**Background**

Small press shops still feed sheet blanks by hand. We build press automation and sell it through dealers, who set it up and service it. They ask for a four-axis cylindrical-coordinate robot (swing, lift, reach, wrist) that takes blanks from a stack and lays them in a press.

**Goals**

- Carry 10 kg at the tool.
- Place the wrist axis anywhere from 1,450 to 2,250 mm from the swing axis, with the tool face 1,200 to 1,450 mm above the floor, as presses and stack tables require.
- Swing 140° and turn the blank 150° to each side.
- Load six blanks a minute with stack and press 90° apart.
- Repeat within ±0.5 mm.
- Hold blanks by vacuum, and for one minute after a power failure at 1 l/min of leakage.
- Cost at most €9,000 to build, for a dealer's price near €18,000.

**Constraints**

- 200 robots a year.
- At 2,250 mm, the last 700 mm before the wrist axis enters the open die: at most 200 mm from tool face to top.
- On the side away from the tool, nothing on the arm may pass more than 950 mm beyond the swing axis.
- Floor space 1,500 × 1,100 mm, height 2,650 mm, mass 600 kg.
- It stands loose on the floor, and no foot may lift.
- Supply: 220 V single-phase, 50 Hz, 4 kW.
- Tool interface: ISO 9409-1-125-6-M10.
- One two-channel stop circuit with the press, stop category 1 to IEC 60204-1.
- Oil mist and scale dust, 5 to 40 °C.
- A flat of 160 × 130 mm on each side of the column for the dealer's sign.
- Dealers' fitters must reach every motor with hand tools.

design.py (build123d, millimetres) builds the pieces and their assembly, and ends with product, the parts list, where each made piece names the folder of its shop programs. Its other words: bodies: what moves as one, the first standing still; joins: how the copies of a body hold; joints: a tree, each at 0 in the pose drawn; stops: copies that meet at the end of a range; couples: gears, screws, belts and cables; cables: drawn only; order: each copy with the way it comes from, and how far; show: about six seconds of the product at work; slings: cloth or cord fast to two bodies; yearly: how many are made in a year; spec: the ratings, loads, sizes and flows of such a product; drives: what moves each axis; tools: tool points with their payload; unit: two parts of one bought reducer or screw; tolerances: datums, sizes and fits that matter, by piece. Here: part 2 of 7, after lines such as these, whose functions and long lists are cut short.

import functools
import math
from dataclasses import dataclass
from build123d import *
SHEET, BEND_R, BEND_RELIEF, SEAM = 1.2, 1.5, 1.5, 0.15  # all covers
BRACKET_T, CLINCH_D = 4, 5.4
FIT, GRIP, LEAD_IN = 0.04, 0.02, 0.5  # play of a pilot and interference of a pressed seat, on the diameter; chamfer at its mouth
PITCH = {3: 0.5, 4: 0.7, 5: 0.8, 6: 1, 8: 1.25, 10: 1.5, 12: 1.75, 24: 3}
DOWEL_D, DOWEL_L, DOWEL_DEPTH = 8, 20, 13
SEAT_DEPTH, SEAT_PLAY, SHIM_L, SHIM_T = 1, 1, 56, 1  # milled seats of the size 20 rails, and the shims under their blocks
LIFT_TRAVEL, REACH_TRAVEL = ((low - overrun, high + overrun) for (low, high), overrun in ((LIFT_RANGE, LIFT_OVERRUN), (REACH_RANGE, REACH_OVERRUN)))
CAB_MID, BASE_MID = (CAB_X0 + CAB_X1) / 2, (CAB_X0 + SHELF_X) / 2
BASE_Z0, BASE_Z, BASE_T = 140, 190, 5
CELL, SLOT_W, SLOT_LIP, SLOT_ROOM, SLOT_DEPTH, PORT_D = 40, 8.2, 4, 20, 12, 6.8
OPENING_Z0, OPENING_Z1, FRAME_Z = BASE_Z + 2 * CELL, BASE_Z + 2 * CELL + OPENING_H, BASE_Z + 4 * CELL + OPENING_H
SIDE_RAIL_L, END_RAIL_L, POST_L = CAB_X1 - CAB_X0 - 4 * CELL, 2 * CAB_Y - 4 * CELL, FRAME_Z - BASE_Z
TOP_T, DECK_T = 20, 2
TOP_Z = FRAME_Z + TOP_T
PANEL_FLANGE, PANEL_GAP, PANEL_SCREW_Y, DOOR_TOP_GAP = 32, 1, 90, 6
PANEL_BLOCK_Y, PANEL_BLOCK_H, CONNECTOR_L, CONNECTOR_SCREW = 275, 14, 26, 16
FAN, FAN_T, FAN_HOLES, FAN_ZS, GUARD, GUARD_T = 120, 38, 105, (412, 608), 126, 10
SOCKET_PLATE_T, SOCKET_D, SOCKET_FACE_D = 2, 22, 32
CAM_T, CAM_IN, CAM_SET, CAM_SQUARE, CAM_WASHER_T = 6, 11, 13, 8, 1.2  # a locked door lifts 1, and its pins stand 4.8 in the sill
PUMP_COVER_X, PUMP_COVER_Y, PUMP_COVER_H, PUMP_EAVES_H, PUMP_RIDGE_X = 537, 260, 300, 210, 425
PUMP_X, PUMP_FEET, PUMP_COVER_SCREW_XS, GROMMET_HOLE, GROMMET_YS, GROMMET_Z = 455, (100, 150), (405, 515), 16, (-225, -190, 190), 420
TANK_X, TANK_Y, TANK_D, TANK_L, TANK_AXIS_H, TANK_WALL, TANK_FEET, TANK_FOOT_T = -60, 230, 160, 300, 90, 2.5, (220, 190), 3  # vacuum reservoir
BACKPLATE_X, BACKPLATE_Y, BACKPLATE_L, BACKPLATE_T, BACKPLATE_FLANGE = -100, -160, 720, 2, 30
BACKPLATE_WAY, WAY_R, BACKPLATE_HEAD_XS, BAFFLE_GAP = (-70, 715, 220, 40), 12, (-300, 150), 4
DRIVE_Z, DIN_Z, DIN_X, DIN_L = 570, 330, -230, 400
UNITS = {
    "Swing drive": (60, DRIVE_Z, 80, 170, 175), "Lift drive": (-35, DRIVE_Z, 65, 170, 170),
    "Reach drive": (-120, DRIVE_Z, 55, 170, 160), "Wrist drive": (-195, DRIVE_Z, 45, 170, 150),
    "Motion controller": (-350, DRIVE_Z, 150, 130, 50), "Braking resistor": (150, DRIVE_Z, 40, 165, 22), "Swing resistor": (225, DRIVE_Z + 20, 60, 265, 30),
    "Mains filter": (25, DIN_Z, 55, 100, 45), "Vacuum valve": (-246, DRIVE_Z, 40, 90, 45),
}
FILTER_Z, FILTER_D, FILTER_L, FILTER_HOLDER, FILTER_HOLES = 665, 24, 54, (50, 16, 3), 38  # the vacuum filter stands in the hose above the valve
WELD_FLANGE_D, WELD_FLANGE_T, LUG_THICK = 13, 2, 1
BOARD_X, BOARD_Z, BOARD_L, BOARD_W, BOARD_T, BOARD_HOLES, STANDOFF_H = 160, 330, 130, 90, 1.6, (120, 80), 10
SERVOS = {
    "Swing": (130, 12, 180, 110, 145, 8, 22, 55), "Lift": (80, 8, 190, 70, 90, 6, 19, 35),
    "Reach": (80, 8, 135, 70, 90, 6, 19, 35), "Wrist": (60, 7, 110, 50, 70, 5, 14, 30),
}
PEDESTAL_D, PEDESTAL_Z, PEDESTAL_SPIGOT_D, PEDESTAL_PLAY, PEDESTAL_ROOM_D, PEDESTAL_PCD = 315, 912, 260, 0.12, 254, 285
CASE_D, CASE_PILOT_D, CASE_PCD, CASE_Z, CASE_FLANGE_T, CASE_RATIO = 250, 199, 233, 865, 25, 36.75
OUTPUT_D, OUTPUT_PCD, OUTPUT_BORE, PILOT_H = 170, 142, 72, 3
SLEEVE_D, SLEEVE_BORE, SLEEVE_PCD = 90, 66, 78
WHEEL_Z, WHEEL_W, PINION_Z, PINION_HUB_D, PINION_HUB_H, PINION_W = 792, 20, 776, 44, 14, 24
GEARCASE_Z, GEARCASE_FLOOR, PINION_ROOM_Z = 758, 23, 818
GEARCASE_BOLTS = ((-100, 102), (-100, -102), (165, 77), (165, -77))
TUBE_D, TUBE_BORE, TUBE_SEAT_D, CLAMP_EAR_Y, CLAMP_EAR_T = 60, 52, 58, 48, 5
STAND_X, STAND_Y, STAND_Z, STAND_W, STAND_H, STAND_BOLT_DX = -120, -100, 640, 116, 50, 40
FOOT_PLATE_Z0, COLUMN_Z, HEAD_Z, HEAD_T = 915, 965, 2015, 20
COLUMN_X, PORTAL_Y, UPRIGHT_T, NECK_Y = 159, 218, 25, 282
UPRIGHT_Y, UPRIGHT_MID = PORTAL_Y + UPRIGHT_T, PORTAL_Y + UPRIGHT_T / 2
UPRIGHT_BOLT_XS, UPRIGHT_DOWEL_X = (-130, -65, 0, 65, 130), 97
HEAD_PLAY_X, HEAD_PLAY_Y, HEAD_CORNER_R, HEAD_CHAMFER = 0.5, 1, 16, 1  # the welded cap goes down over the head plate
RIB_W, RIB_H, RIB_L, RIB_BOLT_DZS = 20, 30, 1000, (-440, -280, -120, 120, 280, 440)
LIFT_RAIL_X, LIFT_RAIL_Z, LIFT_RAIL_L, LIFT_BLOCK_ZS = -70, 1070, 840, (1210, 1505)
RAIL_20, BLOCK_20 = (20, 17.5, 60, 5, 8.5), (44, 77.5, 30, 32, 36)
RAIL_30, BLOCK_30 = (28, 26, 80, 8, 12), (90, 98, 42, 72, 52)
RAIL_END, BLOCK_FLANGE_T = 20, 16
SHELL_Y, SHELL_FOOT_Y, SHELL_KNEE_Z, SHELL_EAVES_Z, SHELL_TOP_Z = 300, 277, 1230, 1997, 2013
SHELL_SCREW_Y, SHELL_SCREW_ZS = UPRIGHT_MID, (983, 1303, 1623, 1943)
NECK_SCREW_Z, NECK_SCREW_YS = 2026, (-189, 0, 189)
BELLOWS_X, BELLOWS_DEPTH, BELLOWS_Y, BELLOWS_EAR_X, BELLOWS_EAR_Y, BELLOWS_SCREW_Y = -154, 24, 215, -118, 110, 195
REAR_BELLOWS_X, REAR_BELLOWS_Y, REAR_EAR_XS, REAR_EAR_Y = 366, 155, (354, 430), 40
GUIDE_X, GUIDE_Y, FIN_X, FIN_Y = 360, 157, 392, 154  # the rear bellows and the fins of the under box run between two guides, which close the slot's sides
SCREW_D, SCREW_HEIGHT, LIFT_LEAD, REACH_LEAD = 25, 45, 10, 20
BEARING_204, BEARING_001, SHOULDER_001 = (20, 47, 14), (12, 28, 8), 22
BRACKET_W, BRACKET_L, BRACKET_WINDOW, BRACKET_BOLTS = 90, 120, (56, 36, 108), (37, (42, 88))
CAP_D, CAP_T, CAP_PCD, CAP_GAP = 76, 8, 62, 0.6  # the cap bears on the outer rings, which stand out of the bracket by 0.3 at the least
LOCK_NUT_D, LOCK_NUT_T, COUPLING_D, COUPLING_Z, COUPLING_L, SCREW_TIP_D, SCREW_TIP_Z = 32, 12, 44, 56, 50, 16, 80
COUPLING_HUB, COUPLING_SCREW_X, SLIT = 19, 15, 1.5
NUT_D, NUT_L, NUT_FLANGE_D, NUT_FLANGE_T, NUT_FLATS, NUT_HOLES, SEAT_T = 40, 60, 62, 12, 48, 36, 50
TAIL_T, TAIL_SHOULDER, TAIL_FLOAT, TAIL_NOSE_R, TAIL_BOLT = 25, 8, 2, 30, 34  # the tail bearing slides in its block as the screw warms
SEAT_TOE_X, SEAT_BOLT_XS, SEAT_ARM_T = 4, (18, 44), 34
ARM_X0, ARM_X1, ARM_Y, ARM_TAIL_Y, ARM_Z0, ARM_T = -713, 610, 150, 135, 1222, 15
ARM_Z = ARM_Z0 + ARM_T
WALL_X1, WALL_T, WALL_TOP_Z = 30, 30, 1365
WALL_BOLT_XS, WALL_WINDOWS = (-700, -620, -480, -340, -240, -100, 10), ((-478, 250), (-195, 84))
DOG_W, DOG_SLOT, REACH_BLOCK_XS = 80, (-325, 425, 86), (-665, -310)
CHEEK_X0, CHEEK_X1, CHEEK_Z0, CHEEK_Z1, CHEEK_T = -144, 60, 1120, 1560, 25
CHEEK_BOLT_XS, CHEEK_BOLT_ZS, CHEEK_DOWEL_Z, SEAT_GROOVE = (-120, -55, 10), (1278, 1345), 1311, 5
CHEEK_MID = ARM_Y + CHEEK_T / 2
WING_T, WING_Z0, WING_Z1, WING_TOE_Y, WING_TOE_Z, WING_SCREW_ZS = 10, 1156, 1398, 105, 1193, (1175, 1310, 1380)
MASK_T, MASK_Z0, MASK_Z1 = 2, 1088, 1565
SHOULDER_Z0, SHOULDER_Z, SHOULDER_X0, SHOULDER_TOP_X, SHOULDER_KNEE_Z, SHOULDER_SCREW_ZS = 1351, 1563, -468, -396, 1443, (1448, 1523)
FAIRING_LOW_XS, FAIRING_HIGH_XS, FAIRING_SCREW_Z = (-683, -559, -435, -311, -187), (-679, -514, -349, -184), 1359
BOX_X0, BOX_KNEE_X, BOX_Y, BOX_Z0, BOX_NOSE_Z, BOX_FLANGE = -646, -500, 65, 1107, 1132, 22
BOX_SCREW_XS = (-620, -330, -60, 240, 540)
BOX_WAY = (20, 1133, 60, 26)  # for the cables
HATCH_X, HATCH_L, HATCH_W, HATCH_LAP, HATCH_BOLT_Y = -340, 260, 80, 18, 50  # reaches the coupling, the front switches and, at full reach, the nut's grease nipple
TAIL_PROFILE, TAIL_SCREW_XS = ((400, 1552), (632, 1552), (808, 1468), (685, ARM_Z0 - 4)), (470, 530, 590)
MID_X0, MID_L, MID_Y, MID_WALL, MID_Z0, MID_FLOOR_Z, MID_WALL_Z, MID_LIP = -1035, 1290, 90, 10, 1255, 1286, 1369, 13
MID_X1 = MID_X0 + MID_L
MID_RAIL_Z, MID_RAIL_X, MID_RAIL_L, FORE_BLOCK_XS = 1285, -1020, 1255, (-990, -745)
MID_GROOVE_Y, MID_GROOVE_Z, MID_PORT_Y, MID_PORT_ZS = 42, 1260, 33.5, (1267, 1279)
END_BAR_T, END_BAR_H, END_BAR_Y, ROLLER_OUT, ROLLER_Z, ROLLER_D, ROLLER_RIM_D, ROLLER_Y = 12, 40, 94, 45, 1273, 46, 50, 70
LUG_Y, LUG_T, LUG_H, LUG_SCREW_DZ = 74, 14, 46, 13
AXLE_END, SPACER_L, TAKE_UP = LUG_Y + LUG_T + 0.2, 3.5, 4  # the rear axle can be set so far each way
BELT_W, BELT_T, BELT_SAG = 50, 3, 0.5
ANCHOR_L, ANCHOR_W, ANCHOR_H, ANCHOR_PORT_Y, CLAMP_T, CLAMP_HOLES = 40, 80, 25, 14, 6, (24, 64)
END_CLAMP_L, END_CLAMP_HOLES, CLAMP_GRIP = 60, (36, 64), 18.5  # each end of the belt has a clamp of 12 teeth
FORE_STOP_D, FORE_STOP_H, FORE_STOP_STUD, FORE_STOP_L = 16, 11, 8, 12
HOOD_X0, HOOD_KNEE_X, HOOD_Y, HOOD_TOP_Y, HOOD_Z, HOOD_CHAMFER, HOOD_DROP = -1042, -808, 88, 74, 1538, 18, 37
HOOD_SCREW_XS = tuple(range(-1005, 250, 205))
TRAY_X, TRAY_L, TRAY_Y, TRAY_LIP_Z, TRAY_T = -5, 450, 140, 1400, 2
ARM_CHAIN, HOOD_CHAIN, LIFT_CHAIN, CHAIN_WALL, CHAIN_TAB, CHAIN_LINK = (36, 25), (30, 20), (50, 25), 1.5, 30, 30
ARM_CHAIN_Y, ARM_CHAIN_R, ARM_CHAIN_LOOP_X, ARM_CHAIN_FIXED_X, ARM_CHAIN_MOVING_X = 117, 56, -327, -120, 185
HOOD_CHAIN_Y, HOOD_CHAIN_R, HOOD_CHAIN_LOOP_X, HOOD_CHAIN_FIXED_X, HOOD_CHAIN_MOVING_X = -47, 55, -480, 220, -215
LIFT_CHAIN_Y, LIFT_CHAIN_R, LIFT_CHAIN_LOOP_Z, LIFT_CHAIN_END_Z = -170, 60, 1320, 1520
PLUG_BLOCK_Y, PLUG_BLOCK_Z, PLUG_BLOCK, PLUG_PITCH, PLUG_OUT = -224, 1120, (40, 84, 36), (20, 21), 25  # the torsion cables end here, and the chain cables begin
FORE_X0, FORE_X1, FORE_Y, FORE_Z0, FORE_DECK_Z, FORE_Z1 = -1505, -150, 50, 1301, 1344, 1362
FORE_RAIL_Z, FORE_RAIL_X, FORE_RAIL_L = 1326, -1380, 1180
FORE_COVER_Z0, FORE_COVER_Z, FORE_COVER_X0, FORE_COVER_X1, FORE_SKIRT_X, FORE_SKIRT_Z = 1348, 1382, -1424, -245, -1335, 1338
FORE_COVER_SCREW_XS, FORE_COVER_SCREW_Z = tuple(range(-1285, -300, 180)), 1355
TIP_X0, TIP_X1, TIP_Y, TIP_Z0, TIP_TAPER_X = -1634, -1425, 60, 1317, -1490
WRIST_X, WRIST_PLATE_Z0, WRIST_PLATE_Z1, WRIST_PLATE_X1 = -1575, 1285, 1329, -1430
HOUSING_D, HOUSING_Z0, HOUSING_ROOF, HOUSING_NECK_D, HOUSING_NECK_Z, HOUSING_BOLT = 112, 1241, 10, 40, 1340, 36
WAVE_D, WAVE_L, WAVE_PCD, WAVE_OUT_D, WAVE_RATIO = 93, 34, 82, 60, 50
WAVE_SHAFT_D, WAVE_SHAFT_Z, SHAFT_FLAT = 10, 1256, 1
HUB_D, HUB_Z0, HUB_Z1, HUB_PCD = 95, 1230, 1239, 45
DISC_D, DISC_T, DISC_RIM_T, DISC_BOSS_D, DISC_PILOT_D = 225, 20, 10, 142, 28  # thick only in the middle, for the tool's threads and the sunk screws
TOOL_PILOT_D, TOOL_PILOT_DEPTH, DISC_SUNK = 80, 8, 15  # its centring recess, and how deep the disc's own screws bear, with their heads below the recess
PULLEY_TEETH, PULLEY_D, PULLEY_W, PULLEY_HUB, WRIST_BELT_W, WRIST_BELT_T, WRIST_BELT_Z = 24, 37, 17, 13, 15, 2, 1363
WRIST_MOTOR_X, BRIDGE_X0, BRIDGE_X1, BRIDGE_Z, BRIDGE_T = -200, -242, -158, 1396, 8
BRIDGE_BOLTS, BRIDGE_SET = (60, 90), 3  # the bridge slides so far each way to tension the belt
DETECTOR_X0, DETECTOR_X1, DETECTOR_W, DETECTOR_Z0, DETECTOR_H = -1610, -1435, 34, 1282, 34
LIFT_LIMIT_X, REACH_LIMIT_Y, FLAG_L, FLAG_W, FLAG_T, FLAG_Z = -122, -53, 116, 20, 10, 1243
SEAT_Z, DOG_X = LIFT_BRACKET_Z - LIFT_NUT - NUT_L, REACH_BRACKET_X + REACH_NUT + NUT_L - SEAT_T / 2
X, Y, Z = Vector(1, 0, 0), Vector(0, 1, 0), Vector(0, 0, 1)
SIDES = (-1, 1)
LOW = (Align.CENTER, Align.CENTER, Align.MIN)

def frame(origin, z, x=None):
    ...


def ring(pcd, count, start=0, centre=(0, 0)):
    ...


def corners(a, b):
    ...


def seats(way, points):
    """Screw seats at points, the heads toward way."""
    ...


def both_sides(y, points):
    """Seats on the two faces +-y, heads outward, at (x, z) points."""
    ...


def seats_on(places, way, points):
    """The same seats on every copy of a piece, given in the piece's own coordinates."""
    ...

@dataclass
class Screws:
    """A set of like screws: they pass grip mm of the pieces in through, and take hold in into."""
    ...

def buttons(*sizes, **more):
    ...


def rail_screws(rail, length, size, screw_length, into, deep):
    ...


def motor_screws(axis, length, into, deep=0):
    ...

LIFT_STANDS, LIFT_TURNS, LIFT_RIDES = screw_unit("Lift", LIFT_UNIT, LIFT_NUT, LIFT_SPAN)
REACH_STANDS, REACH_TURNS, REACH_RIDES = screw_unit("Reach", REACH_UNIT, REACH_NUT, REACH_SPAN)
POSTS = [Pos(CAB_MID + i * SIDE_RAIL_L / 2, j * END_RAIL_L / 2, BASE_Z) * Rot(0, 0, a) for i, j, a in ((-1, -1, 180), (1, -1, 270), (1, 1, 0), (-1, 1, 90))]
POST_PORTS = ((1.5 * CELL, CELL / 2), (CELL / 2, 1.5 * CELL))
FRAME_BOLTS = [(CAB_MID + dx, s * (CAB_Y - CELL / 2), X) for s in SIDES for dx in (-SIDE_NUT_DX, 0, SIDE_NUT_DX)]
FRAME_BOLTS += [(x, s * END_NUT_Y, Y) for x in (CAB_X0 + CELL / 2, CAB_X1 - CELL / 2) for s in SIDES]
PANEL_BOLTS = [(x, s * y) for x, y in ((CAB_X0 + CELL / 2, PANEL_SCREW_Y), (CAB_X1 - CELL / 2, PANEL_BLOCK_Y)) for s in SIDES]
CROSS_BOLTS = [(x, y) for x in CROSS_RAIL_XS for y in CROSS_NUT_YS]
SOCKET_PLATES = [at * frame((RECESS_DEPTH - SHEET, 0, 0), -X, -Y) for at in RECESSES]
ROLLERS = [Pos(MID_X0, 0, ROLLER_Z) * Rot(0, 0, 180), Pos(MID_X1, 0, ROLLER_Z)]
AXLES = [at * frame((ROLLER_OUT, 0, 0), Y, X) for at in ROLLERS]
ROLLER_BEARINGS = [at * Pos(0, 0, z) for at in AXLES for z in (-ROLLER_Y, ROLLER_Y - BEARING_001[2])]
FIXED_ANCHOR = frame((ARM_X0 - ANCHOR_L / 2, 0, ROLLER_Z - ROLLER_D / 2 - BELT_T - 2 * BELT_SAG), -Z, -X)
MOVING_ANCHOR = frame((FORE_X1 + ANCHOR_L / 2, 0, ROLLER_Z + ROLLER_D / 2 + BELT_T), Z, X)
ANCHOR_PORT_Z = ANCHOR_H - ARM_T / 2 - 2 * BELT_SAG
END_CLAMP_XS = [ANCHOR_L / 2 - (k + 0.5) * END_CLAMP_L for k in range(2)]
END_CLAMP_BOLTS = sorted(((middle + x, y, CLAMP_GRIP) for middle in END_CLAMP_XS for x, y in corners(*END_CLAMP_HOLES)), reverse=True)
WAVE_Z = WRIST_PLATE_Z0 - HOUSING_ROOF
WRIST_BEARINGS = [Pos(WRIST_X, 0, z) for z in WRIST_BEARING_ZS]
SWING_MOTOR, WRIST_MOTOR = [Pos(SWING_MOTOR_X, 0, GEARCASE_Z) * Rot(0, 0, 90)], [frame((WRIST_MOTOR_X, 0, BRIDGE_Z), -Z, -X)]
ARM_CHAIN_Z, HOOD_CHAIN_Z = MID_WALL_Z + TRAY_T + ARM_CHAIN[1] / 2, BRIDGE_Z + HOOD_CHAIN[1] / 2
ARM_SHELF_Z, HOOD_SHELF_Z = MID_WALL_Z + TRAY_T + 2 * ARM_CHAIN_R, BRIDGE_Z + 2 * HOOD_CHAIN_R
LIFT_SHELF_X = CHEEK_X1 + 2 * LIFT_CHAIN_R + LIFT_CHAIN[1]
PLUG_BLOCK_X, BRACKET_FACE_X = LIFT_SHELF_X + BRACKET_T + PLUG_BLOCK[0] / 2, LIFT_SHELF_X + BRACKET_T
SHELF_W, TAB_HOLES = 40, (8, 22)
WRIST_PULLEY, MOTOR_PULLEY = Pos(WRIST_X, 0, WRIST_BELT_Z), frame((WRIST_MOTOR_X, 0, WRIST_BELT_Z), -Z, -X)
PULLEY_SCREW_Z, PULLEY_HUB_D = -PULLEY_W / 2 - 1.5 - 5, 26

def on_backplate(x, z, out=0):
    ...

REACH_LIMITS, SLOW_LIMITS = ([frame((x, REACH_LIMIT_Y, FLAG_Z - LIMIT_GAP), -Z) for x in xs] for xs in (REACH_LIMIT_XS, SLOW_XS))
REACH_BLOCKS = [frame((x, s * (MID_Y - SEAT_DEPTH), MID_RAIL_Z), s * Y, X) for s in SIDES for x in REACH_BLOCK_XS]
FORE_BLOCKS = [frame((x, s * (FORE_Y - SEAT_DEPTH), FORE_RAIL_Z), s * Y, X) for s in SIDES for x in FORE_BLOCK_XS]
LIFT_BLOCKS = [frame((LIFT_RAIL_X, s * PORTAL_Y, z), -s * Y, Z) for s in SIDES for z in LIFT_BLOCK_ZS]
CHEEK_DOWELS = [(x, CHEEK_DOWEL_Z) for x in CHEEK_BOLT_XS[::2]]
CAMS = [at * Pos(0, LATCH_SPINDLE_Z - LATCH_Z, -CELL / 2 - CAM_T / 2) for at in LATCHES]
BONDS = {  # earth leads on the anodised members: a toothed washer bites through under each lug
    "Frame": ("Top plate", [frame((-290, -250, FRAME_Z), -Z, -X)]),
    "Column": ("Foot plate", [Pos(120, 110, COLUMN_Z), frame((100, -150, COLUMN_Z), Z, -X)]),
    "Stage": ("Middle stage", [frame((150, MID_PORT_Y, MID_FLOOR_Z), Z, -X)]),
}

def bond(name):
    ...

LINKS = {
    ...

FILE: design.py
    "carriage": {
        "Cheek": [Pos(0, s * CHEEK_MID, CHEEK_Z0) for s in SIDES],
        "Cheek dowel": [frame((x, s * (ARM_Y - DOWEL_L / 2), z), s * Y) for s in SIDES for x, z in CHEEK_DOWELS],
        "Lift block": LIFT_BLOCKS,
        "Lift shim": [at * Pos(0, 0, BLOCK_30[2]) for at in LIFT_BLOCKS],
        **LIFT_RIDES,
        "Lift nut seat": LIFT_RIDES["Lift ball nut"],
        "Nut seat shim": [frame((sum(SEAT_BOLT_XS) / 2, ARM_Y + CHEEK_T - SEAT_GROOVE, SEAT_Z + SEAT_T / 2), Y, X)],
        "Wing": [frame((CHEEK_X0 - WING_T / 2, s * ARM_Y, WING_Z0), s * X, s * Y) for s in SIDES],
        "Upper mask": [Pos(CHEEK_X0, 0, MASK_Z1)],
        "Lower mask": [Pos(CHEEK_X0, 0, MASK_Z0)],
        "Upper bellows": [Pos(BELLOWS_X, 0, HEAD_Z) * Rot(180, 0, 0)],
        "Upper rear bellows": [Pos(REAR_BELLOWS_X, 0, SHELL_TOP_Z - SHEET) * Rot(180, 0, 0)],
        "Arm plate": [Pos(0, 0, ARM_Z0)],
        "Arm wall": [Pos(0, s * (ARM_Y - WALL_T / 2), ARM_Z) for s in SIDES],
        "Reach block": REACH_BLOCKS,
        "Reach shim": [at * Pos(0, 0, BLOCK_20[2]) for at in REACH_BLOCKS],
        **REACH_STANDS,
        "Reach limit switch": REACH_LIMITS,
        "Reach limit nut": [at * Pos(0, 0, at.position.Z - ARM_Z0) for at in REACH_LIMITS],
        "Slow-down limit switch": SLOW_LIMITS,
        "Slow-down limit nut": [at * Pos(0, 0, at.position.Z - ARM_Z0) for at in SLOW_LIMITS],
        "Fixed belt anchor": [FIXED_ANCHOR],
        "Fixed belt clamp": [FIXED_ANCHOR * Pos(x, 0, -BELT_T - CLAMP_T) for x in END_CLAMP_XS],
        "Arm chain bracket": [Pos(ARM_CHAIN_FIXED_X + CHAIN_TAB / 2, s * ARM_Y, ARM_SHELF_Z) * Rot(0, 0, 90 + 90 * s) for s in SIDES],
        "Arm chain": [frame((ARM_CHAIN_LOOP_X, s * ARM_CHAIN_Y, ARM_CHAIN_Z + ARM_CHAIN_R), -Y, X) for s in SIDES],
        "Shoulder cover": [Pos(CHEEK_X0, 0, SHOULDER_Z0)],
        "Left fairing": [Pos(ARM_X0, -ARM_Y, ARM_Z0)],
        "Right fairing": [Pos(ARM_X0, ARM_Y, ARM_Z0)],
        "Under box": [Pos(0, 0, ARM_Z0)],
        "Box hatch": [Pos(HATCH_X, 0, BOX_Z0 - SHEET)],
        "Lower rear bellows": [Pos(REAR_BELLOWS_X, 0, COLUMN_Z + SHEET)],
        "Box fin": [frame((FIN_X, s * BOX_Y, BOX_Z0), s * X, s * Y) for s in SIDES],
        "Box grommet": [frame((BOX_WAY[0], -BOX_Y, BOX_WAY[1]), -Y, X)],
        "Tail roof": [Pos(ARM_X1, 0, ARM_Z0)],
        "Tail side": [Pos(ARM_X1, s * (ARM_TAIL_Y + SHEET / 2), ARM_Z0) for s in SIDES],
    },
    "reach screw": REACH_TURNS,
    "middle stage": {
        "Middle stage": [Pos(MID_X0, 0, MID_Z0)],
        "Middle rail": [frame((MID_RAIL_X, s * (MID_Y - SEAT_DEPTH), MID_RAIL_Z), s * Y, X) for s in SIDES],
        "Forearm block": FORE_BLOCKS,
        "Forearm shim": [at * Pos(0, 0, BLOCK_20[2]) for at in FORE_BLOCKS],
        **bond("Stage"),
        **REACH_RIDES,
        "Reach dog": REACH_RIDES["Reach ball nut"],
        "Dog shim": [Pos(DOG_X, s * MID_PORT_Y, MID_GROOVE_Z - SHIM_T) for s in SIDES],
        "Reach flag": [Pos(DOG_X, -DOG_W / 2 - FLAG_W / 2, FLAG_Z + FLAG_T / 2)],
        "End bar": ROLLERS,
        **{lug: [at * Pos(ROLLER_OUT, s * (LUG_Y + LUG_T / 2), 0) for s in SIDES] for lug, at in zip(("Roller lug", "Take-up lug"), ROLLERS)},
        "Roller axle": AXLES[:1],
        "Take-up axle": AXLES[1:],
        "Roller spacer": [at * Pos(0, 0, z) for at in AXLES for z in (-ROLLER_Y - SPACER_L, ROLLER_Y)],
        "Axle washer": [AXLES[0] * frame((0, 0, s * AXLE_END), s * Z) for s in SIDES],
        "Roller bearing inner": ROLLER_BEARINGS,
        "Doubling belt": [frame(((MID_X0 + MID_X1) / 2, 0, ROLLER_Z - BELT_SAG), Y, X)],
        "Forearm buffer": [Pos(x, s * MID_PORT_Y, MID_FLOOR_Z) for x in (FORE_X1 - REACH_TRAVEL[1] - FORE_STOP_D / 2, FORE_X1 + ANCHOR_L - REACH_TRAVEL[0] + FORE_STOP_D / 2) for s in SIDES],
        "Hood": [Pos(MID_X0, 0, MID_WALL_Z)],
        "Hood nose": [Pos(MID_X0, 0, MID_WALL_Z)],
        "Chain tray": [Pos(TRAY_X, s * MID_Y, MID_WALL_Z) * Rot(0, 0, 90 - 90 * s) for s in SIDES],
        "Hood chain bracket": [Pos(HOOD_CHAIN_FIXED_X + CHAIN_TAB / 2, MID_WALL - MID_Y, HOOD_SHELF_Z)],
        "Hood chain": [frame((HOOD_CHAIN_LOOP_X, HOOD_CHAIN_Y, HOOD_CHAIN_Z + HOOD_CHAIN_R), -Y, X)],
    },
    "front roller": {"Front roller": AXLES[:1], "Front roller bearing outer": ROLLER_BEARINGS[:2]},
    "rear roller": {"Rear roller": AXLES[1:], "Rear roller bearing outer": ROLLER_BEARINGS[2:]},
    "forearm": {
        "Forearm": [Pos(FORE_X0, 0, FORE_Z0)],
        "Forearm rail": [frame((FORE_RAIL_X, s * (FORE_Y - SEAT_DEPTH), FORE_RAIL_Z), s * Y, X) for s in SIDES],
        "Moving belt anchor": [MOVING_ANCHOR],
        "Moving belt clamp": [MOVING_ANCHOR * Pos(0, 0, -BELT_T - CLAMP_T)],
        "Motor bridge": [Pos(WRIST_MOTOR_X, 0, FORE_Z1)],
        "Bridge washer": [Pos(WRIST_MOTOR_X + x, y, FORE_Z1 + BRIDGE_T) for x, y in corners(*BRIDGE_BOLTS)],
        "Wrist motor": WRIST_MOTOR,
        "Wrist belt": [Pos((WRIST_X + WRIST_MOTOR_X) / 2, 0, WRIST_BELT_Z)],
        "Wrist plate": [Pos(WRIST_X, 0, WRIST_PLATE_Z0)],
        "Wrist housing": [Pos(WRIST_X, 0, WRIST_PLATE_Z0)],
        "Wrist lower bearing outer": WRIST_BEARINGS[:1],
        "Wrist bearing outer": WRIST_BEARINGS[1:],
        "Wrist reducer case": [Pos(WRIST_X, 0, WAVE_Z)],
        "Forearm cover": [Pos(FORE_COVER_X0, 0, FORE_COVER_Z)],
        "Tip cover": [Pos(WRIST_X, 0, FORE_COVER_Z)],
        "Sheet detector": [Pos(DETECTOR_X0, SHEET - TIP_Y, DETECTOR_Z0)],
        "Detector plug": [Pos(DETECTOR_X1, SHEET - TIP_Y - DETECTOR_W / 2, DETECTOR_Z0 + DETECTOR_H / 2)],
        "Vacuum switch": [Pos(DETECTOR_X1 - 28, SHEET - TIP_Y - DETECTOR_W / 2, DETECTOR_Z0 + DETECTOR_H)],
    },
    "wrist rotor": {
        "Wrist motor rotor": WRIST_MOTOR,
        "Motor pulley": [MOTOR_PULLEY],
        "Motor pulley set screw": [MOTOR_PULLEY * frame((SERVOS["Wrist"][6] / 2 - SHAFT_FLAT + 6, 0, PULLEY_SCREW_Z), X)],
    },
    "wrist input": {
        "Wrist shaft": [Pos(WRIST_X, 0, WAVE_SHAFT_Z)],
        "Wrist lower bearing inner": WRIST_BEARINGS[:1],
        "Wrist bearing inner": WRIST_BEARINGS[1:],
        "Wrist pulley": [WRIST_PULLEY],
        "Wrist pulley set screw": [WRIST_PULLEY * frame((BEARING_001[0] / 2 - SHAFT_FLAT + 6, 0, PULLEY_SCREW_Z), X)],
        "Wrist reducer wave generator": [Pos(WRIST_X, 0, WAVE_Z)],
    },
    "disc": {"Wrist reducer output": [Pos(WRIST_X, 0, WAVE_Z)], "Disc hub": [Pos(WRIST_X, 0, HUB_Z0)], "Tool disc": [Pos(WRIST_X, 0, HUB_Z0 - DISC_T)]},
}
AT = {name: places for link in LINKS.values() for name, places in link.items()}


def unit_screws(axis, grip, length, plate, nut_seat):
    """The screws of one ball screw unit, which is fixed through grip mm of the plate."""
    bracket, tail, y = f"{axis} bracket", f"{axis} tail block", SCREW_HEIGHT + grip
    return {
        f"{axis} bracket screw": Screws(8, length, grip, seats_on(AT[bracket], Y, [(s * BRACKET_BOLTS[0], y, z) for s in SIDES for z in BRACKET_BOLTS[1]]), (plate,), bracket),
        f"{axis} tail screw": Screws(8, length, grip, seats_on(AT[tail], Y, [(s * TAIL_BOLT, y, TAIL_T / 2) for s in SIDES]), (plate,), tail),
        f"{axis} cap screw": Screws(5, 20, CAP_T + CAP_GAP, seats_on(AT[bracket], -Z, [(x, y, -CAP_T) for x, y in ring(CAP_PCD, 4, 45)]), (f"{axis} bearing cap",), bracket),
        f"{axis} motor screw": motor_screws(axis, 20, bracket),
    }, {
        f"{axis} nut screw": Screws(6, 25, NUT_FLANGE_T, seats_on(AT[f"{axis} ball nut"], -Z, [(x, y, -NUT_FLANGE_T) for x, y in corners(NUT_HOLES, NUT_HOLES)]), (f"{axis} ball nut",), nut_seat),
    }


def coupling_screws(axis):
    name, points = f"{axis} coupling", [(COUPLING_SCREW_X, -6, z) for z in (COUPLING_HUB / 2, COUPLING_L - COUPLING_HUB / 2)]
    return {f"{name} screw": Screws(4, 16, 6 + SLIT / 2, seats_on(AT[name], -Y, points), (name,), name, 14, 16)}


def bond_screws(name):
    return {f"{name} earth screw": Screws(5, 10, 2 * LUG_THICK, seats_on(AT[f"{name} earth lug"], Z, [(0, 0, LUG_THICK)]), (), BONDS[name][0])}


def block_screws(name, length, wall, wall_t, sunk):
    """Through a wall and a shim into the size 20 blocks."""
    grip = SHIM_T + wall_t - sunk
    return Screws(5, length, grip, seats_on(AT[f"{name} block"], Z, [(x, y, BLOCK_20[2] + grip) for x, y in corners(BLOCK_20[4], BLOCK_20[3])]), (wall, f"{name} shim"), f"{name} block", sunk, 6)


def rear_bellows_screws(way, x, z, through, nut, deep=3.2, **more):
    return buttons(4, 8, SHEET + BELLOWS_END_T, seats(way, [(x, s * REAR_EAR_Y, z) for s in SIDES]), through, nut, deep=deep, **more)


def tab_screws(way, end, along, chain, into, deep=0, sheet=0, **more):
    """Two screws through the end bracket of a cable chain."""
    places = [frame(Vector(p) + along * s + way * CHAIN_WALL, way) for p in end for s in TAB_HOLES]
    return buttons(4, 6 if deep or sheet else 8, CHAIN_WALL + sheet, places, (chain,), into, deep=deep, **more)


LIFT_UNIT_SCREWS, LIFT_NUT_SCREWS = unit_screws("Lift", UPRIGHT_T, 40, "Upright", "Lift nut seat")
REACH_UNIT_SCREWS, REACH_NUT_SCREWS = unit_screws("Reach", ARM_T, 30, "Arm plate", "Reach dog")
BELLOWS_TAB, BELLOWS_END_T, MASKS = 16, 1.5, ("Lower mask", "Upper mask")
BACKPLATE_BOLTS = [(BACKPLATE_X + dx, BACKPLATE_Y + 18) for dx in (-320, -100, 320)]
RECESS_BOLTS = ((-54, 14), (54, 14), (-54, 108), (54, 108))
DETECTOR_BOLT_XS = (DETECTOR_X0 + 30, DETECTOR_X0 + 90)

SCREWS_OF = {
    "base": {
        "Post foot screw": Screws(8, 25, BASE_T, seats_on(POSTS, -Z, [(x, y, -BASE_T) for x, y in POST_PORTS]), ("Base plate",), "Corner post"),
        "Post head screw": Screws(8, 25, 9, seats_on(POSTS, Z, [(x, y, POST_L + 9) for x, y in POST_PORTS]), ("Top plate",), "Corner post", TOP_T - 9),
        "Lower frame screw": Screws(8, 16, BASE_T + SLOT_LIP, seats(-Z, [(x, y, BASE_Z - BASE_T) for x, y, _ in FRAME_BOLTS]), ("Base plate",), "Frame slot nut", deep=7),
        "Upper frame screw": Screws(8, 20, 9 + SLOT_LIP, seats(Z, [(x, y, FRAME_Z + 9) for x, y, _ in FRAME_BOLTS]), ("Top plate",), "Frame slot nut", TOP_T - 9, 7),
        "Cross rail screw": Screws(8, 20, 9 + SLOT_LIP, seats(Z, [(x, y, FRAME_Z + 9) for x, y in CROSS_BOLTS]), ("Top plate",), "Cross slot nut", TOP_T - 9, 7),
        **bond_screws("Frame"),
        "Front sill screw": buttons(8, 12, SHEET + SLOT_LIP, seats(Z, [(x, y, OPENING_Z0 + SHEET) for x, y in PANEL_BOLTS[:2]]), ("Front panel",), "Panel slot nut", deep=7),
        "Front lintel screw": buttons(8, 12, SHEET + PANEL_GAP / 2 + SLOT_LIP, seats(-Z, [(x, y, OPENING_Z1 - PANEL_GAP / 2 - SHEET) for x, y in PANEL_BOLTS[:2]]), ("Front panel",), "Panel slot nut", deep=7),
        "Panel block screw": Screws(8, 25, PANEL_BLOCK_H + SLOT_LIP, seats_on(AT["Panel block"], Z, [(0, 0, PANEL_BLOCK_H)]), ("Panel block",), "Panel slot nut", deep=7),
        "Rear panel screw": buttons(5, 10, SHEET, seats_on(AT["Panel block"], X, [(CELL / 2, 0, PANEL_BLOCK_H / 2)]), ("Rear panel",), "Panel block"),
        "Deck screw": buttons(4, 10, DECK_T, seats(Z, [(CAB_MID + x, y, TOP_Z + DECK_T) for x, y in corners(SIDE_RAIL_L + CELL, END_RAIL_L + CELL + 20)]), ("Deck",), "Top plate"),
        "Fan screw": Screws(4, 50, GUARD_T - 4 + SHEET + FAN_T, seats_on(AT["Fan guard"], Z, [(x, y, GUARD_T - 4) for x, y in corners(FAN_HOLES, FAN_HOLES)]), ("Fan guard", "Front panel", "Fan"), "Fan nut", deep=3.2),
        "Socket plate screw": buttons(4, 8, SOCKET_PLATE_T + SHEET, seats_on(SOCKET_PLATES, Z, [(x, y, SOCKET_PLATE_T) for x, y in RECESS_BOLTS]), ("Socket plate", "Socket recess"), "Sheet nut", deep=3.2),
        "Inlet guard screw": Screws(4, 50, GUARD_T - 4 + SHEET + FAN_T, seats_on(AT["Inlet guard"], Z, [(x, y, GUARD_T - 4) for x, y in corners(FAN_HOLES, FAN_HOLES)]), ("Inlet guard", "Pump cover", "Pump fan"), "Fan nut", deep=3.2),
        "Vent guard screw": Screws(4, 50, 2 + SHEET + FAN_T, seats_on(AT["Vent guard"], Z, [(x, y, 2) for x, y in corners(FAN_HOLES, FAN_HOLES)]), ("Vent guard", "Pump cover", "Pump fan"), "Fan nut", deep=3.2),
        "Reservoir screw": Screws(5, 8, TANK_FOOT_T, seats_on(AT["Vacuum reservoir"], Z, [(x, y, TANK_FOOT_T) for x, y in corners(*TANK_FEET)]), ("Vacuum reservoir",), "Base plate", deep=BASE_T),
        "Cam screw, thread lock": Screws(5, 12, CAM_WASHER_T + 0.5, seats_on(CAMS, -Z, [(0, 0, -CAM_WASHER_T)]), (), "Door latch"),
        "Pump screw, thread lock": Screws(5, 12, 6, seats(Z, [(PUMP_X + x, y, BASE_Z + 6) for x, y in corners(*PUMP_FEET)]), ("Vacuum pump",), "Base plate", deep=BASE_T),
        "Pump cover screw": buttons(5, 8, SHEET, seats(Z, [(x, s * (PUMP_COVER_Y + 16), BASE_Z + SHEET) for s in SIDES for x in PUMP_COVER_SCREW_XS]), ("Pump cover",), "Base plate", deep=BASE_T),
        "Backplate foot screw": Screws(5, 8, BACKPLATE_T, seats(Z, [(x, y, BASE_Z + BACKPLATE_T) for x, y in BACKPLATE_BOLTS]), ("Backplate",), "Base plate", deep=BASE_T),
        "Backplate head screw": Screws(6, 12, BACKPLATE_T, seats(-Z, [(x, BACKPLATE_Y + 18, FRAME_Z - BACKPLATE_T) for x in BACKPLATE_HEAD_XS]), ("Backplate",), "Top plate"),
        "Unit screw": Screws(4, 8, 3 + BACKPLATE_T, [on_backplate(x, z + s * (h / 2 + 7), 3) for x, z, _, h, _ in UNITS.values() for s in SIDES], tuple(UNITS), "Backplate nut", deep=2, clinched=("Backplate",)),
        "DIN rail screw": buttons(4, 6, 1 + BACKPLATE_T, [on_backplate(DIN_X + dx, DIN_Z, 1) for dx in (-190, -22, 190)], ("DIN rail",), "Backplate nut", deep=2, clinched=("Backplate",)),
        "Filter screw": Screws(4, 8, FILTER_HOLDER[2] + BACKPLATE_T, seats_on(AT["Vacuum filter"], Z, [(s * FILTER_HOLES / 2, 0, FILTER_HOLDER[2]) for s in SIDES]), ("Vacuum filter",), "Backplate nut", deep=2, clinched=("Backplate",)),
        "Board screw": buttons(3, 8, BOARD_T, seats_on(AT["Relay board"], Z, [(x, y, BOARD_T) for x, y in corners(*BOARD_HOLES)]), (), "Board standoff"),
        "Pedestal screw": Screws(10, 50, 32, seats(Z, [(x, y, TOP_Z + 32) for x, y in ring(PEDESTAL_PCD, 8, 22.5)]), ("Pedestal",), "Top plate", PEDESTAL_Z - TOP_Z - 32, TOP_T),
        "Reducer case screw": Screws(10, 45, CASE_FLANGE_T, seats(Z, [(x, y, CASE_Z + CASE_FLANGE_T) for x, y in ring(CASE_PCD, 14)]), ("Swing reducer case",), "Pedestal"),
        "Gear case screw": Screws(8, 90, FRAME_Z - GEARCASE_Z, seats(-Z, [(x, y, GEARCASE_Z) for x, y in GEARCASE_BOLTS]), ("Gear case",), "Top plate", deep=TOP_T),
        "Lower clamp screw": Screws(5, 16, CLAMP_EAR_T + BRACKET_T, seats_on(AT["Lower cable clamp"], Z, [(0, s * CLAMP_EAR_Y, CLAMP_EAR_T) for s in SIDES]), ("Lower cable clamp", "Cable stand"), "Clamp nut", deep=4.7),
        "Cable stand screw, thread lock": Screws(5, 8, BACKPLATE_T, [on_backplate(STAND_X + s * STAND_BOLT_DX, STAND_Z - STAND_H + 15) for s in SIDES], ("Backplate",), "Cable stand", deep=BRACKET_T),
        "Swing motor screw": motor_screws("Swing", 25, "Gear case"),
    },
    "swing input": {
        "Wheel screw": Screws(6, 30, WHEEL_W - PILOT_H, seats(-Z, [(x, y, WHEEL_Z) for x, y in ring(SLEEVE_PCD, 6)]), ("Swing wheel",), "Swing reducer input"),
    },
    "column": {
        "Reducer output screw": Screws(12, 45, 27, seats(Z, [(x, y, FOOT_PLATE_Z0 + PILOT_H + 27) for x, y in ring(OUTPUT_PCD, 9)]), ("Foot plate",), "Swing reducer output", 20),
        "Upper clamp screw": Screws(5, 12, CLAMP_EAR_T, seats_on(AT["Upper cable clamp"], Z, [(0, s * CLAMP_EAR_Y, CLAMP_EAR_T) for s in SIDES]), ("Upper cable clamp",), "Foot plate"),
        **bond_screws("Column"),
        "Upright foot screw": Screws(10, 60, 38, seats(-Z, [(x, s * UPRIGHT_MID, COLUMN_Z - 38) for s in SIDES for x in UPRIGHT_BOLT_XS]), ("Foot plate",), "Upright", 12),
        "Upright head screw": Screws(10, 40, HEAD_T, seats(Z, [(x, s * UPRIGHT_MID, HEAD_Z + HEAD_T) for s in SIDES for x in UPRIGHT_BOLT_XS]), ("Head plate",), "Upright"),
        "Rib screw": Screws(8, 40, RIB_H - 9, seats_on(AT["Column rib"], Z, [(dz, 0, RIB_H - 9) for dz in RIB_BOLT_DZS]), ("Column rib",), "Upright", 9, UPRIGHT_T),
        "Lift rail screw": rail_screws("Lift rail", LIFT_RAIL_L, RAIL_30, 30, "Upright", UPRIGHT_T),
        **LIFT_UNIT_SCREWS,
        "Lift chain bracket screw, thread lock": Screws(5, 12, BRACKET_T, seats_on(AT["Lift chain bracket"], Y, [(x - LIFT_SHELF_X, BRACKET_T, -12) for x in (128, 148)]), ("Lift chain bracket",), "Upright", deep=UPRIGHT_T),
        "Lift chain fixed screw, thread lock": tab_screws(-X, [(LIFT_SHELF_X, LIFT_CHAIN_Y, LIFT_CHAIN_END_Z)], Z, "Lift chain", "Lift chain bracket", BRACKET_T),
        "Plug block screw, thread lock": buttons(4, 8, 3, seats(X, [(BRACKET_FACE_X + 3, LIFT_CHAIN_Y, PLUG_BLOCK_Z - CHAIN_TAB / 2 + dz) for dz in TAB_HOLES]), ("Plug block",), "Lift chain bracket", deep=BRACKET_T),
        "Bellows end screw, thread lock": buttons(4, 10, BELLOWS_END_T, [frame((BELLOWS_EAR_X, s * BELLOWS_EAR_Y, z + w * BELLOWS_END_T), w * Z) for z, w in ((COLUMN_Z, 1), (HEAD_Z, -1)) for s in SIDES], ("Upper bellows", "Lower bellows"), ("Foot plate", "Head plate")),
        "Housing roof screw, thread lock": rear_bellows_screws(Z, REAR_EAR_XS[0], SHELL_TOP_Z, ("Rear housing back", "Upper rear bellows"), "Housing nut"),
        "Housing floor screw, thread lock": rear_bellows_screws(-Z, REAR_EAR_XS[0], COLUMN_Z, ("Rear housing back", "Lower rear bellows"), "Housing nut"),
        "Shell screw, thread lock": buttons(5, 10, SHEET, [frame((i * (COLUMN_X + SHEET), s * SHELL_SCREW_Y, z), i * X) for i in SIDES for s in SIDES for z in SHELL_SCREW_ZS], ("Side shell",), "Upright"),
        "Cap front screw, thread lock": buttons(5, 10, SHEET, seats(-X, [(-COLUMN_X - SHEET, y, NECK_SCREW_Z) for y in NECK_SCREW_YS]), ("Cap face",), "Head plate"),
        "Cap rear screw, thread lock": buttons(5, 10, 2 * SHEET + HEAD_PLAY_X, seats(X, [(COLUMN_X + 2 * SHEET, y, NECK_SCREW_Z) for y in NECK_SCREW_YS]), ("Rear housing back", "Cap face"), "Head plate"),
        "Rear housing screw, thread lock": buttons(5, 10, SHEET, seats(X, [(COLUMN_X + SHEET, y, COLUMN_Z - 15) for y in NECK_SCREW_YS]), ("Rear housing back",), "Foot plate"),
    },
    "lift screw": coupling_screws("Lift"),
    "reach screw": coupling_screws("Reach"),
    "carriage": {
        "Lift block screw": Screws(8, 35, BLOCK_FLANGE_T + SHIM_T, seats_on(AT["Lift block"], -Z, [(x, y, BLOCK_30[2] - BLOCK_FLANGE_T) for x, y in corners(BLOCK_30[4], BLOCK_30[3])]), ("Lift block", "Lift shim"), "Cheek", deep=CHEEK_T),
        "Cheek screw": Screws(10, 45, CHEEK_T, both_sides(ARM_Y + CHEEK_T, [(x, z) for x in CHEEK_BOLT_XS for z in CHEEK_BOLT_ZS]), ("Cheek",), "Arm wall", deep=WALL_T),

        "Nut seat screw": Screws(8, 45, SHIM_T + SEAT_GROOVE + SEAT_ARM_T - 9, seats(Y, [(x, ARM_Y + CHEEK_T + SHIM_T + SEAT_ARM_T - 9, SEAT_Z + z) for x in SEAT_BOLT_XS for z in (12, SEAT_T - 12)]),
                                 ("Lift nut seat", "Nut seat shim"), "Cheek", 9, CHEEK_T - SEAT_GROOVE),
        **LIFT_NUT_SCREWS,
        "Wing screw": buttons(6, 20, WING_T, seats(-X, [(CHEEK_X0 - WING_T, s * CHEEK_MID, z) for s in SIDES for z in WING_SCREW_ZS]), ("Wing",), "Cheek"),
        "Lower mask screw, thread lock": buttons(5, 10, MASK_T, seats(-X, [(CHEEK_X0 - MASK_T, s * CHEEK_MID, CHEEK_Z0 + 18) for s in SIDES]), ("Lower mask",), "Cheek"),
        "Shoulder flange screw, thread lock": buttons(5, 12, MASK_T + SHEET, seats(-X, [(CHEEK_X0 - MASK_T - SHEET, s * CHEEK_MID, z) for s in SIDES for z in SHOULDER_SCREW_ZS]), ("Shoulder cover", "Upper mask"), "Cheek"),
        "Bellows tab screw, thread lock": buttons(4, 6, BELLOWS_END_T + MASK_T, seats(-X, [(CHEEK_X0 - MASK_T - BELLOWS_END_T, s * BELLOWS_SCREW_Y, z) for z in (MASK_Z0 + 9, MASK_Z1 - 9) for s in SIDES]),
                                                  ("Upper bellows", "Lower bellows"), "Mask nut", deep=2, clinched=MASKS),
        "Wall screw": Screws(8, 30, ARM_T, seats(-Z, [(x, s * (ARM_Y - WALL_T / 2), ARM_Z0) for s in SIDES for x in WALL_BOLT_XS]), ("Arm plate",), "Arm wall"),
        "Reach block screw": block_screws("Reach", 30, "Arm wall", WALL_T, 6),
        **REACH_UNIT_SCREWS,
        "Fixed anchor screw": Screws(6, 55, ANCHOR_L, seats_on([FIXED_ANCHOR], X, [(ANCHOR_L / 2, s * ANCHOR_PORT_Y, ANCHOR_PORT_Z) for s in SIDES]), ("Fixed belt anchor",), "Arm plate"),
        "Fixed clamp screw": Screws(5, 25, CLAMP_GRIP, seats_on([FIXED_ANCHOR], Z, END_CLAMP_BOLTS[:2]), ("Fixed belt anchor",), "Fixed belt clamp", ANCHOR_H - CLAMP_GRIP, CLAMP_T + BELT_T),
        "Tongue clamp screw": Screws(5, 25, CLAMP_GRIP, seats_on([FIXED_ANCHOR], Z, END_CLAMP_BOLTS[2:]), ("Arm plate", "Fixed belt anchor"), "Fixed belt clamp",
                                     FIXED_ANCHOR.position.Z - ARM_Z0 - CLAMP_GRIP, CLAMP_T + BELT_T),
        "Arm chain bracket screw, thread lock": Screws(5, 12, BRACKET_T, seats_on(AT["Arm chain bracket"], Y, [(s * 11, BRACKET_T, -38) for s in SIDES]), ("Arm chain bracket",), "Cheek", deep=CHEEK_T),
        "Arm chain fixed screw, thread lock": tab_screws(Z, [(ARM_CHAIN_FIXED_X, s * ARM_CHAIN_Y, ARM_SHELF_Z) for s in SIDES], X, "Arm chain", "Arm chain bracket", BRACKET_T),
        "Lift chain moving screw, thread lock": tab_screws(X, [(CHEEK_X1, LIFT_CHAIN_Y, LIFT_CHAIN_END_Z)], Z, "Lift chain", "Cheek"),
        "Fairing low screw, thread lock": buttons(5, 10, SHEET, both_sides(ARM_Y + SHEET, [(x, ARM_Z0 + ARM_T / 2) for x in FAIRING_LOW_XS]), ("Left fairing", "Right fairing"), "Arm plate"),
        "Fairing high screw, thread lock": buttons(5, 10, SHEET, both_sides(ARM_Y + SHEET, [(x, FAIRING_SCREW_Z) for x in FAIRING_HIGH_XS[:2]]), ("Left fairing", "Right fairing"), "Arm wall"),
        "Shoulder screw, thread lock": buttons(5, 10, SHEET, both_sides(ARM_Y + SHEET, [(x, FAIRING_SCREW_Z) for x in FAIRING_HIGH_XS[2:]]), ("Shoulder cover",), "Arm wall"),
        "Under box screw, thread lock": buttons(5, 10, SHEET, seats(-Z, [(x, s * (BOX_Y + 13), ARM_Z0 - SHEET) for s in SIDES for x in BOX_SCREW_XS]), ("Under box",), "Arm plate", deep=ARM_T),
        "Hatch screw, thread lock": buttons(4, 6, 2 * SHEET, seats_on(AT["Box hatch"], -Z, [(k * HATCH_L / 2, s * HATCH_BOLT_Y, 0) for k in (-1, 0, 1) for s in SIDES]), ("Box hatch",), "Box nut", deep=2, clinched=("Under box",)),
        "Tail bellows screw, thread lock": rear_bellows_screws(Z, REAR_EAR_XS[1], TAIL_PROFILE[0][1] + BELLOWS_END_T, ("Upper rear bellows", "Tail roof"), "Tail weld nut"),
        "Box bellows screw, thread lock": rear_bellows_screws(-Z, REAR_EAR_XS[1], BOX_Z0 - BELLOWS_END_T, ("Lower rear bellows",), "Box nut", 2, clinched=("Under box",)),
        "Tail screw, thread lock": buttons(5, 10, SHEET, both_sides(ARM_TAIL_Y + SHEET, [(x, ARM_Z0 + ARM_T / 2) for x in TAIL_SCREW_XS]), ("Tail side",), "Arm plate"),
    },
    "middle stage": {
        "Middle rail screw": rail_screws("Middle rail", MID_RAIL_L, RAIL_20, 20, "Middle stage", 0),
        "Forearm block screw, thread lock": block_screws("Forearm", 10, "Middle stage", MID_WALL, 6),
        **bond_screws("Stage"),
        "Dog screw": Screws(6, 30, MID_FLOOR_Z - 7 - MID_GROOVE_Z + SHIM_T, seats(Z, [(DOG_X + x, y, MID_FLOOR_Z - 7) for x, y in corners(30, 2 * MID_PORT_Y)]), ("Middle stage", "Dog shim"), "Reach dog", 7),
        **REACH_NUT_SCREWS,
        "Flag screw": Screws(4, 30, FLAG_W, seats_on(AT["Reach flag"], -Y, [(s * 7, -FLAG_W / 2, 0) for s in SIDES]), ("Reach flag",), "Reach dog", deep=(DOG_W - BELT_W) / 2 - 2),
        "End bar screw": Screws(6, 25, END_BAR_T, seats_on(ROLLERS, X, [(END_BAR_T, s * MID_PORT_Y, z - ROLLER_Z) for s in SIDES for z in MID_PORT_ZS]), ("End bar",), "Middle stage"),
        "Lug screw": Screws(5, 16, END_BAR_T - 5.5, seats_on(ROLLERS, -X, [(5.5, y, z) for y, z in corners(2 * LUG_Y + LUG_T, 2 * LUG_SCREW_DZ)]), ("End bar",), ("Roller lug", "Take-up lug"), 5.5),
        "Take-up screw, thread lock": Screws(5, 30, (LUG_H - BEARING_001[0]) / 2, seats_on(AT["Take-up lug"], X, [(LUG_H / 2, 0, 0)]), ("Take-up lug",), "Take-up axle", deep=BEARING_001[0]),
        "Axle screw, thread lock": buttons(6, 12, 1.6, seats_on(AT["Axle washer"], Z, [(0, 0, 1.6)]), (), "Roller axle"),
        "Hood screw, thread lock": buttons(4, 6, SHEET, both_sides(HOOD_Y, [(x, MID_WALL_Z + 7) for x in HOOD_SCREW_XS]), ("Hood",), "Middle stage", deep=8),
        "Tray screw, thread lock": buttons(5, 10, TRAY_T, both_sides(MID_Y + TRAY_T, [(TRAY_X + dx, MID_WALL_Z - 18) for dx in (-180, 0, 180)]), ("Chain tray",), "Middle stage", deep=MID_WALL),
        "Arm chain moving screw, thread lock": tab_screws(Z, [(ARM_CHAIN_MOVING_X, s * ARM_CHAIN_Y, MID_WALL_Z + TRAY_T) for s in SIDES], X, "Arm chain", "Tray nut", 2, TRAY_T, clinched=("Chain tray",)),
        "Hood chain bracket screw": Screws(4, 12, MID_WALL - 5.5 + BRACKET_T, seats_on(AT["Hood chain bracket"], -Y, [(s * 9, 5.5 - MID_WALL, MID_WALL_Z - 24 - HOOD_SHELF_Z) for s in SIDES]),
                                           ("Middle stage", "Hood chain bracket"), "Bracket nut", 5.5, 3.2),
        "Hood chain fixed screw, thread lock": tab_screws(Z, [(HOOD_CHAIN_FIXED_X, HOOD_CHAIN_Y, HOOD_SHELF_Z)], X, "Hood chain", "Hood chain bracket", BRACKET_T),
    },
    "forearm": {
        "Forearm rail screw": rail_screws("Forearm rail", FORE_RAIL_L, RAIL_20, 20, "Forearm", 12),
        "Moving anchor screw": Screws(6, 55, ANCHOR_L, seats_on([MOVING_ANCHOR], X, [(ANCHOR_L / 2, s * ANCHOR_PORT_Y, ANCHOR_PORT_Z) for s in SIDES]), ("Moving belt anchor",), "Forearm"),
        "Moving clamp screw": Screws(5, 35, ANCHOR_H, seats_on([MOVING_ANCHOR], Z, [(x, y, ANCHOR_H) for x, y in corners(*CLAMP_HOLES)]), ("Moving belt anchor",), "Moving belt clamp", deep=CLAMP_T + BELT_T),
        "Bridge screw": Screws(5, 20, BRIDGE_T + 1, seats_on(AT["Bridge washer"], Z, [(0, 0, 1)]), (), "Forearm"),
        "Wrist motor screw": motor_screws("Wrist", 16, "Motor bridge", BRIDGE_T + 1),
        "Hood chain moving screw, thread lock": tab_screws(Z, [(HOOD_CHAIN_MOVING_X, HOOD_CHAIN_Y + 3, BRIDGE_Z)], X, "Hood chain", "Motor bridge"),
        "Wrist plate screw": Screws(5, 20, FORE_Z0 - WRIST_PLATE_Z0 - 6, seats(-Z, [(x, s * (FORE_Y - 5), WRIST_PLATE_Z0 + 6) for s in SIDES for x in (-1495, -1468, -1441)]), ("Wrist plate",), "Forearm", 6),
        "Wrist housing screw": Screws(5, 50, WRIST_PLATE_Z1 - WRIST_PLATE_Z0 - 6, seats(Z, [(WRIST_X + x, y, WRIST_PLATE_Z1 - 6) for x, y in corners(2 * HOUSING_BOLT, 2 * HOUSING_BOLT)]), ("Wrist plate",), "Wrist housing", 6),
        "Wrist reducer screw": Screws(5, 35, WAVE_L - 7, seats(-Z, [(x, y, WAVE_Z - WAVE_L + 7) for x, y in ring(WAVE_PCD, 6, 0, (WRIST_X, 0))]), ("Wrist reducer case",), "Wrist housing", 7, HOUSING_ROOF),
        "Forearm cover screw, thread lock": buttons(4, 8, SHEET, both_sides(FORE_Y + SHEET, [(x, FORE_COVER_SCREW_Z) for x in FORE_COVER_SCREW_XS]), ("Forearm cover",), "Forearm", deep=10),
        "Tip cover screw, thread lock": buttons(4, 8, SHEET, both_sides(TIP_Y, [(x, TIP_Z0 + 6) for x in (-1624, -1520)]), ("Tip cover",), "Wrist plate"),
        "Detector screw": Screws(4, 40, DETECTOR_W - 4.5, seats(-Y, [(x, SHEET - TIP_Y - DETECTOR_W + 4.5, DETECTOR_Z0 + DETECTOR_H / 2) for x in DETECTOR_BOLT_XS]), ("Sheet detector",), "Wrist plate", 4.5),
        "Vacuum switch screw": Screws(3, 20, 14, seats_on(AT["Vacuum switch"], Z, [(s * 14, 0, 14) for s in SIDES]), ("Vacuum switch",), "Sheet detector"),
    },
    "disc": {
        "Disc screw": Screws(6, 20, HUB_Z1 - PILOT_H - HUB_Z0 + DISC_T - DISC_SUNK, seats(-Z, [(x, y, HUB_Z0 - DISC_T + DISC_SUNK) for x, y in ring(HUB_PCD, 6, 0, (WRIST_X, 0))]), ("Tool disc", "Disc hub"), "Wrist reducer output", DISC_SUNK),
    },
}
SCREWS = {name: screws for link in SCREWS_OF.values() for name, screws in link.items()}
NUTS_OF = {"base": ("Sheet nut", "Fan nut", "Clamp nut", "Backplate nut"), "column": ("Housing nut",), "carriage": ("Tail weld nut", "Box nut", "Mask nut"), "middle stage": ("Bracket nut", "Tray nut")}
for body, nuts in NUTS_OF.items():
    for nut in nuts:
        AT[nut] = LINKS[body][nut] = [seat * frame((0, 0, -s.grip), -Z) for s in SCREWS.values() if s.into == nut for seat in s.seats]
AT.update({name: screws.seats for name, screws in SCREWS.items()})


# ---------------------------------------------------------------- features that many pieces share


def block(x0, x1, y0, y1, z0, z1, mode=Mode.ADD):
    with Locations(((x0 + x1) / 2, (y0 + y1) / 2, (z0 + z1) / 2)):
        Box(abs(x1 - x0), abs(y1 - y0), abs(z1 - z0), mode=mode)


def barrel(d, z0, z1, places=((0, 0, 0),), mode=Mode.ADD):
    """A cylinder from z0 to z1 along the z axis of each place."""
    with Locations(*[(p if isinstance(p, Location) else Pos(*p)) * Pos(0, 0, min(z0, z1)) for p in places]):
        Cylinder(d / 2, abs(z1 - z0), align=LOW, mode=mode)


def bore(d, z0, z1, places=((0, 0, 0),)):
    barrel(d, z0, z1, places, Mode.SUBTRACT)


def lead_in(d, z, way, at=(0, 0)):
    """The chamfer at the mouth of a bore that opens toward way * Z."""
    with Locations(frame((*at, z - way * LEAD_IN), way * Z)):
        Cone(d / 2, d / 2 + LEAD_IN, LEAD_IN, align=LOW, mode=Mode.SUBTRACT)


def ring_groove(inside, outside, z0, z1, at=(0, 0)):
    with BuildSketch(Plane.XY.offset(z0)) as sketch, Locations(at):
        Circle(outside / 2)
        Circle(inside / 2, mode=Mode.SUBTRACT)
    extrude(sketch.sketch, z1 - z0, mode=Mode.SUBTRACT)


def upright_dowel_seats(dowels, z0, z1):
    """For each upright a reamed hole, and a slot for the second dowel, which only clocks it."""
    bore(DOWEL_D, z0, z1, [p for p in dowels if p[0] < 0])
    with BuildSketch(Plane.XY.offset(z0)) as slot, Locations(*[p for p in dowels if p[0] > 0]):
        SlotCenterToCenter(3, DOWEL_D + FIT)
    extrude(slot.sketch, z1 - z0, mode=Mode.SUBTRACT)


def rail_seats(y, z, length):
    """A shallow milled groove in each side face; the rail lies against its lower shoulder."""
    for s in SIDES:
        block(0, length, s * (y - SEAT_DEPTH), s * y, z - RAIL_20[0] / 2, z + RAIL_20[0] / 2 + SEAT_PLAY, Mode.SUBTRACT)


def outline(points, radius=0, plane=Plane.XY):
    with BuildSketch(plane) as sketch:
        Polygon(*points, align=None)
        if radius:
            fillet(sketch.vertices(), radius)
    return sketch.sketch


def rounded(windows, radius, plane=Plane.XY):
    """Rectangles with round corners, each as (x, y, length, width)."""
    with BuildSketch(plane) as sketch:
        for x, y, length, width in windows:
            with Locations((x, y)):
                RectangleRounded(length, width, radius)
    return sketch.sketch


def mirrored(half):
    """A section that is symmetric about its second axis, from its right half."""
    return [*half, *((-u, v) for u, v in reversed(half))]


def turned(*points):
    """The half section of a round piece, as (diameter, z) points."""
    return outline([(d / 2, z) for d, z in points], plane=Plane.XZ)


def names_in(entry):
    return (entry,) if isinstance(entry, str) else entry


def seats_in(name, screws, among):
    """The seats of a set of screws in the coordinates of a piece; each belongs to the nearest copy among those named."""
    found = {}
    for seat in screws.seats:
        owner, at = min(((n, at) for n in among for at in AT[n]), key=lambda c: (c[1].position - seat.position).length)
        if owner == name:
            own = at.inverse() * seat
            found[tuple(round(v, 2) + 0 for v in own.position)] = own
    return list(found.values())


def tapped_depth(screws):
    return screws.deep or math.ceil(screws.length - screws.grip + 3.5 * PITCH[screws.d])


def tapped_in(name):
    for screws in SCREWS.values():
        if name in names_in(screws.into):
            yield screws, seats_in(name, screws, names_in(screws.into))
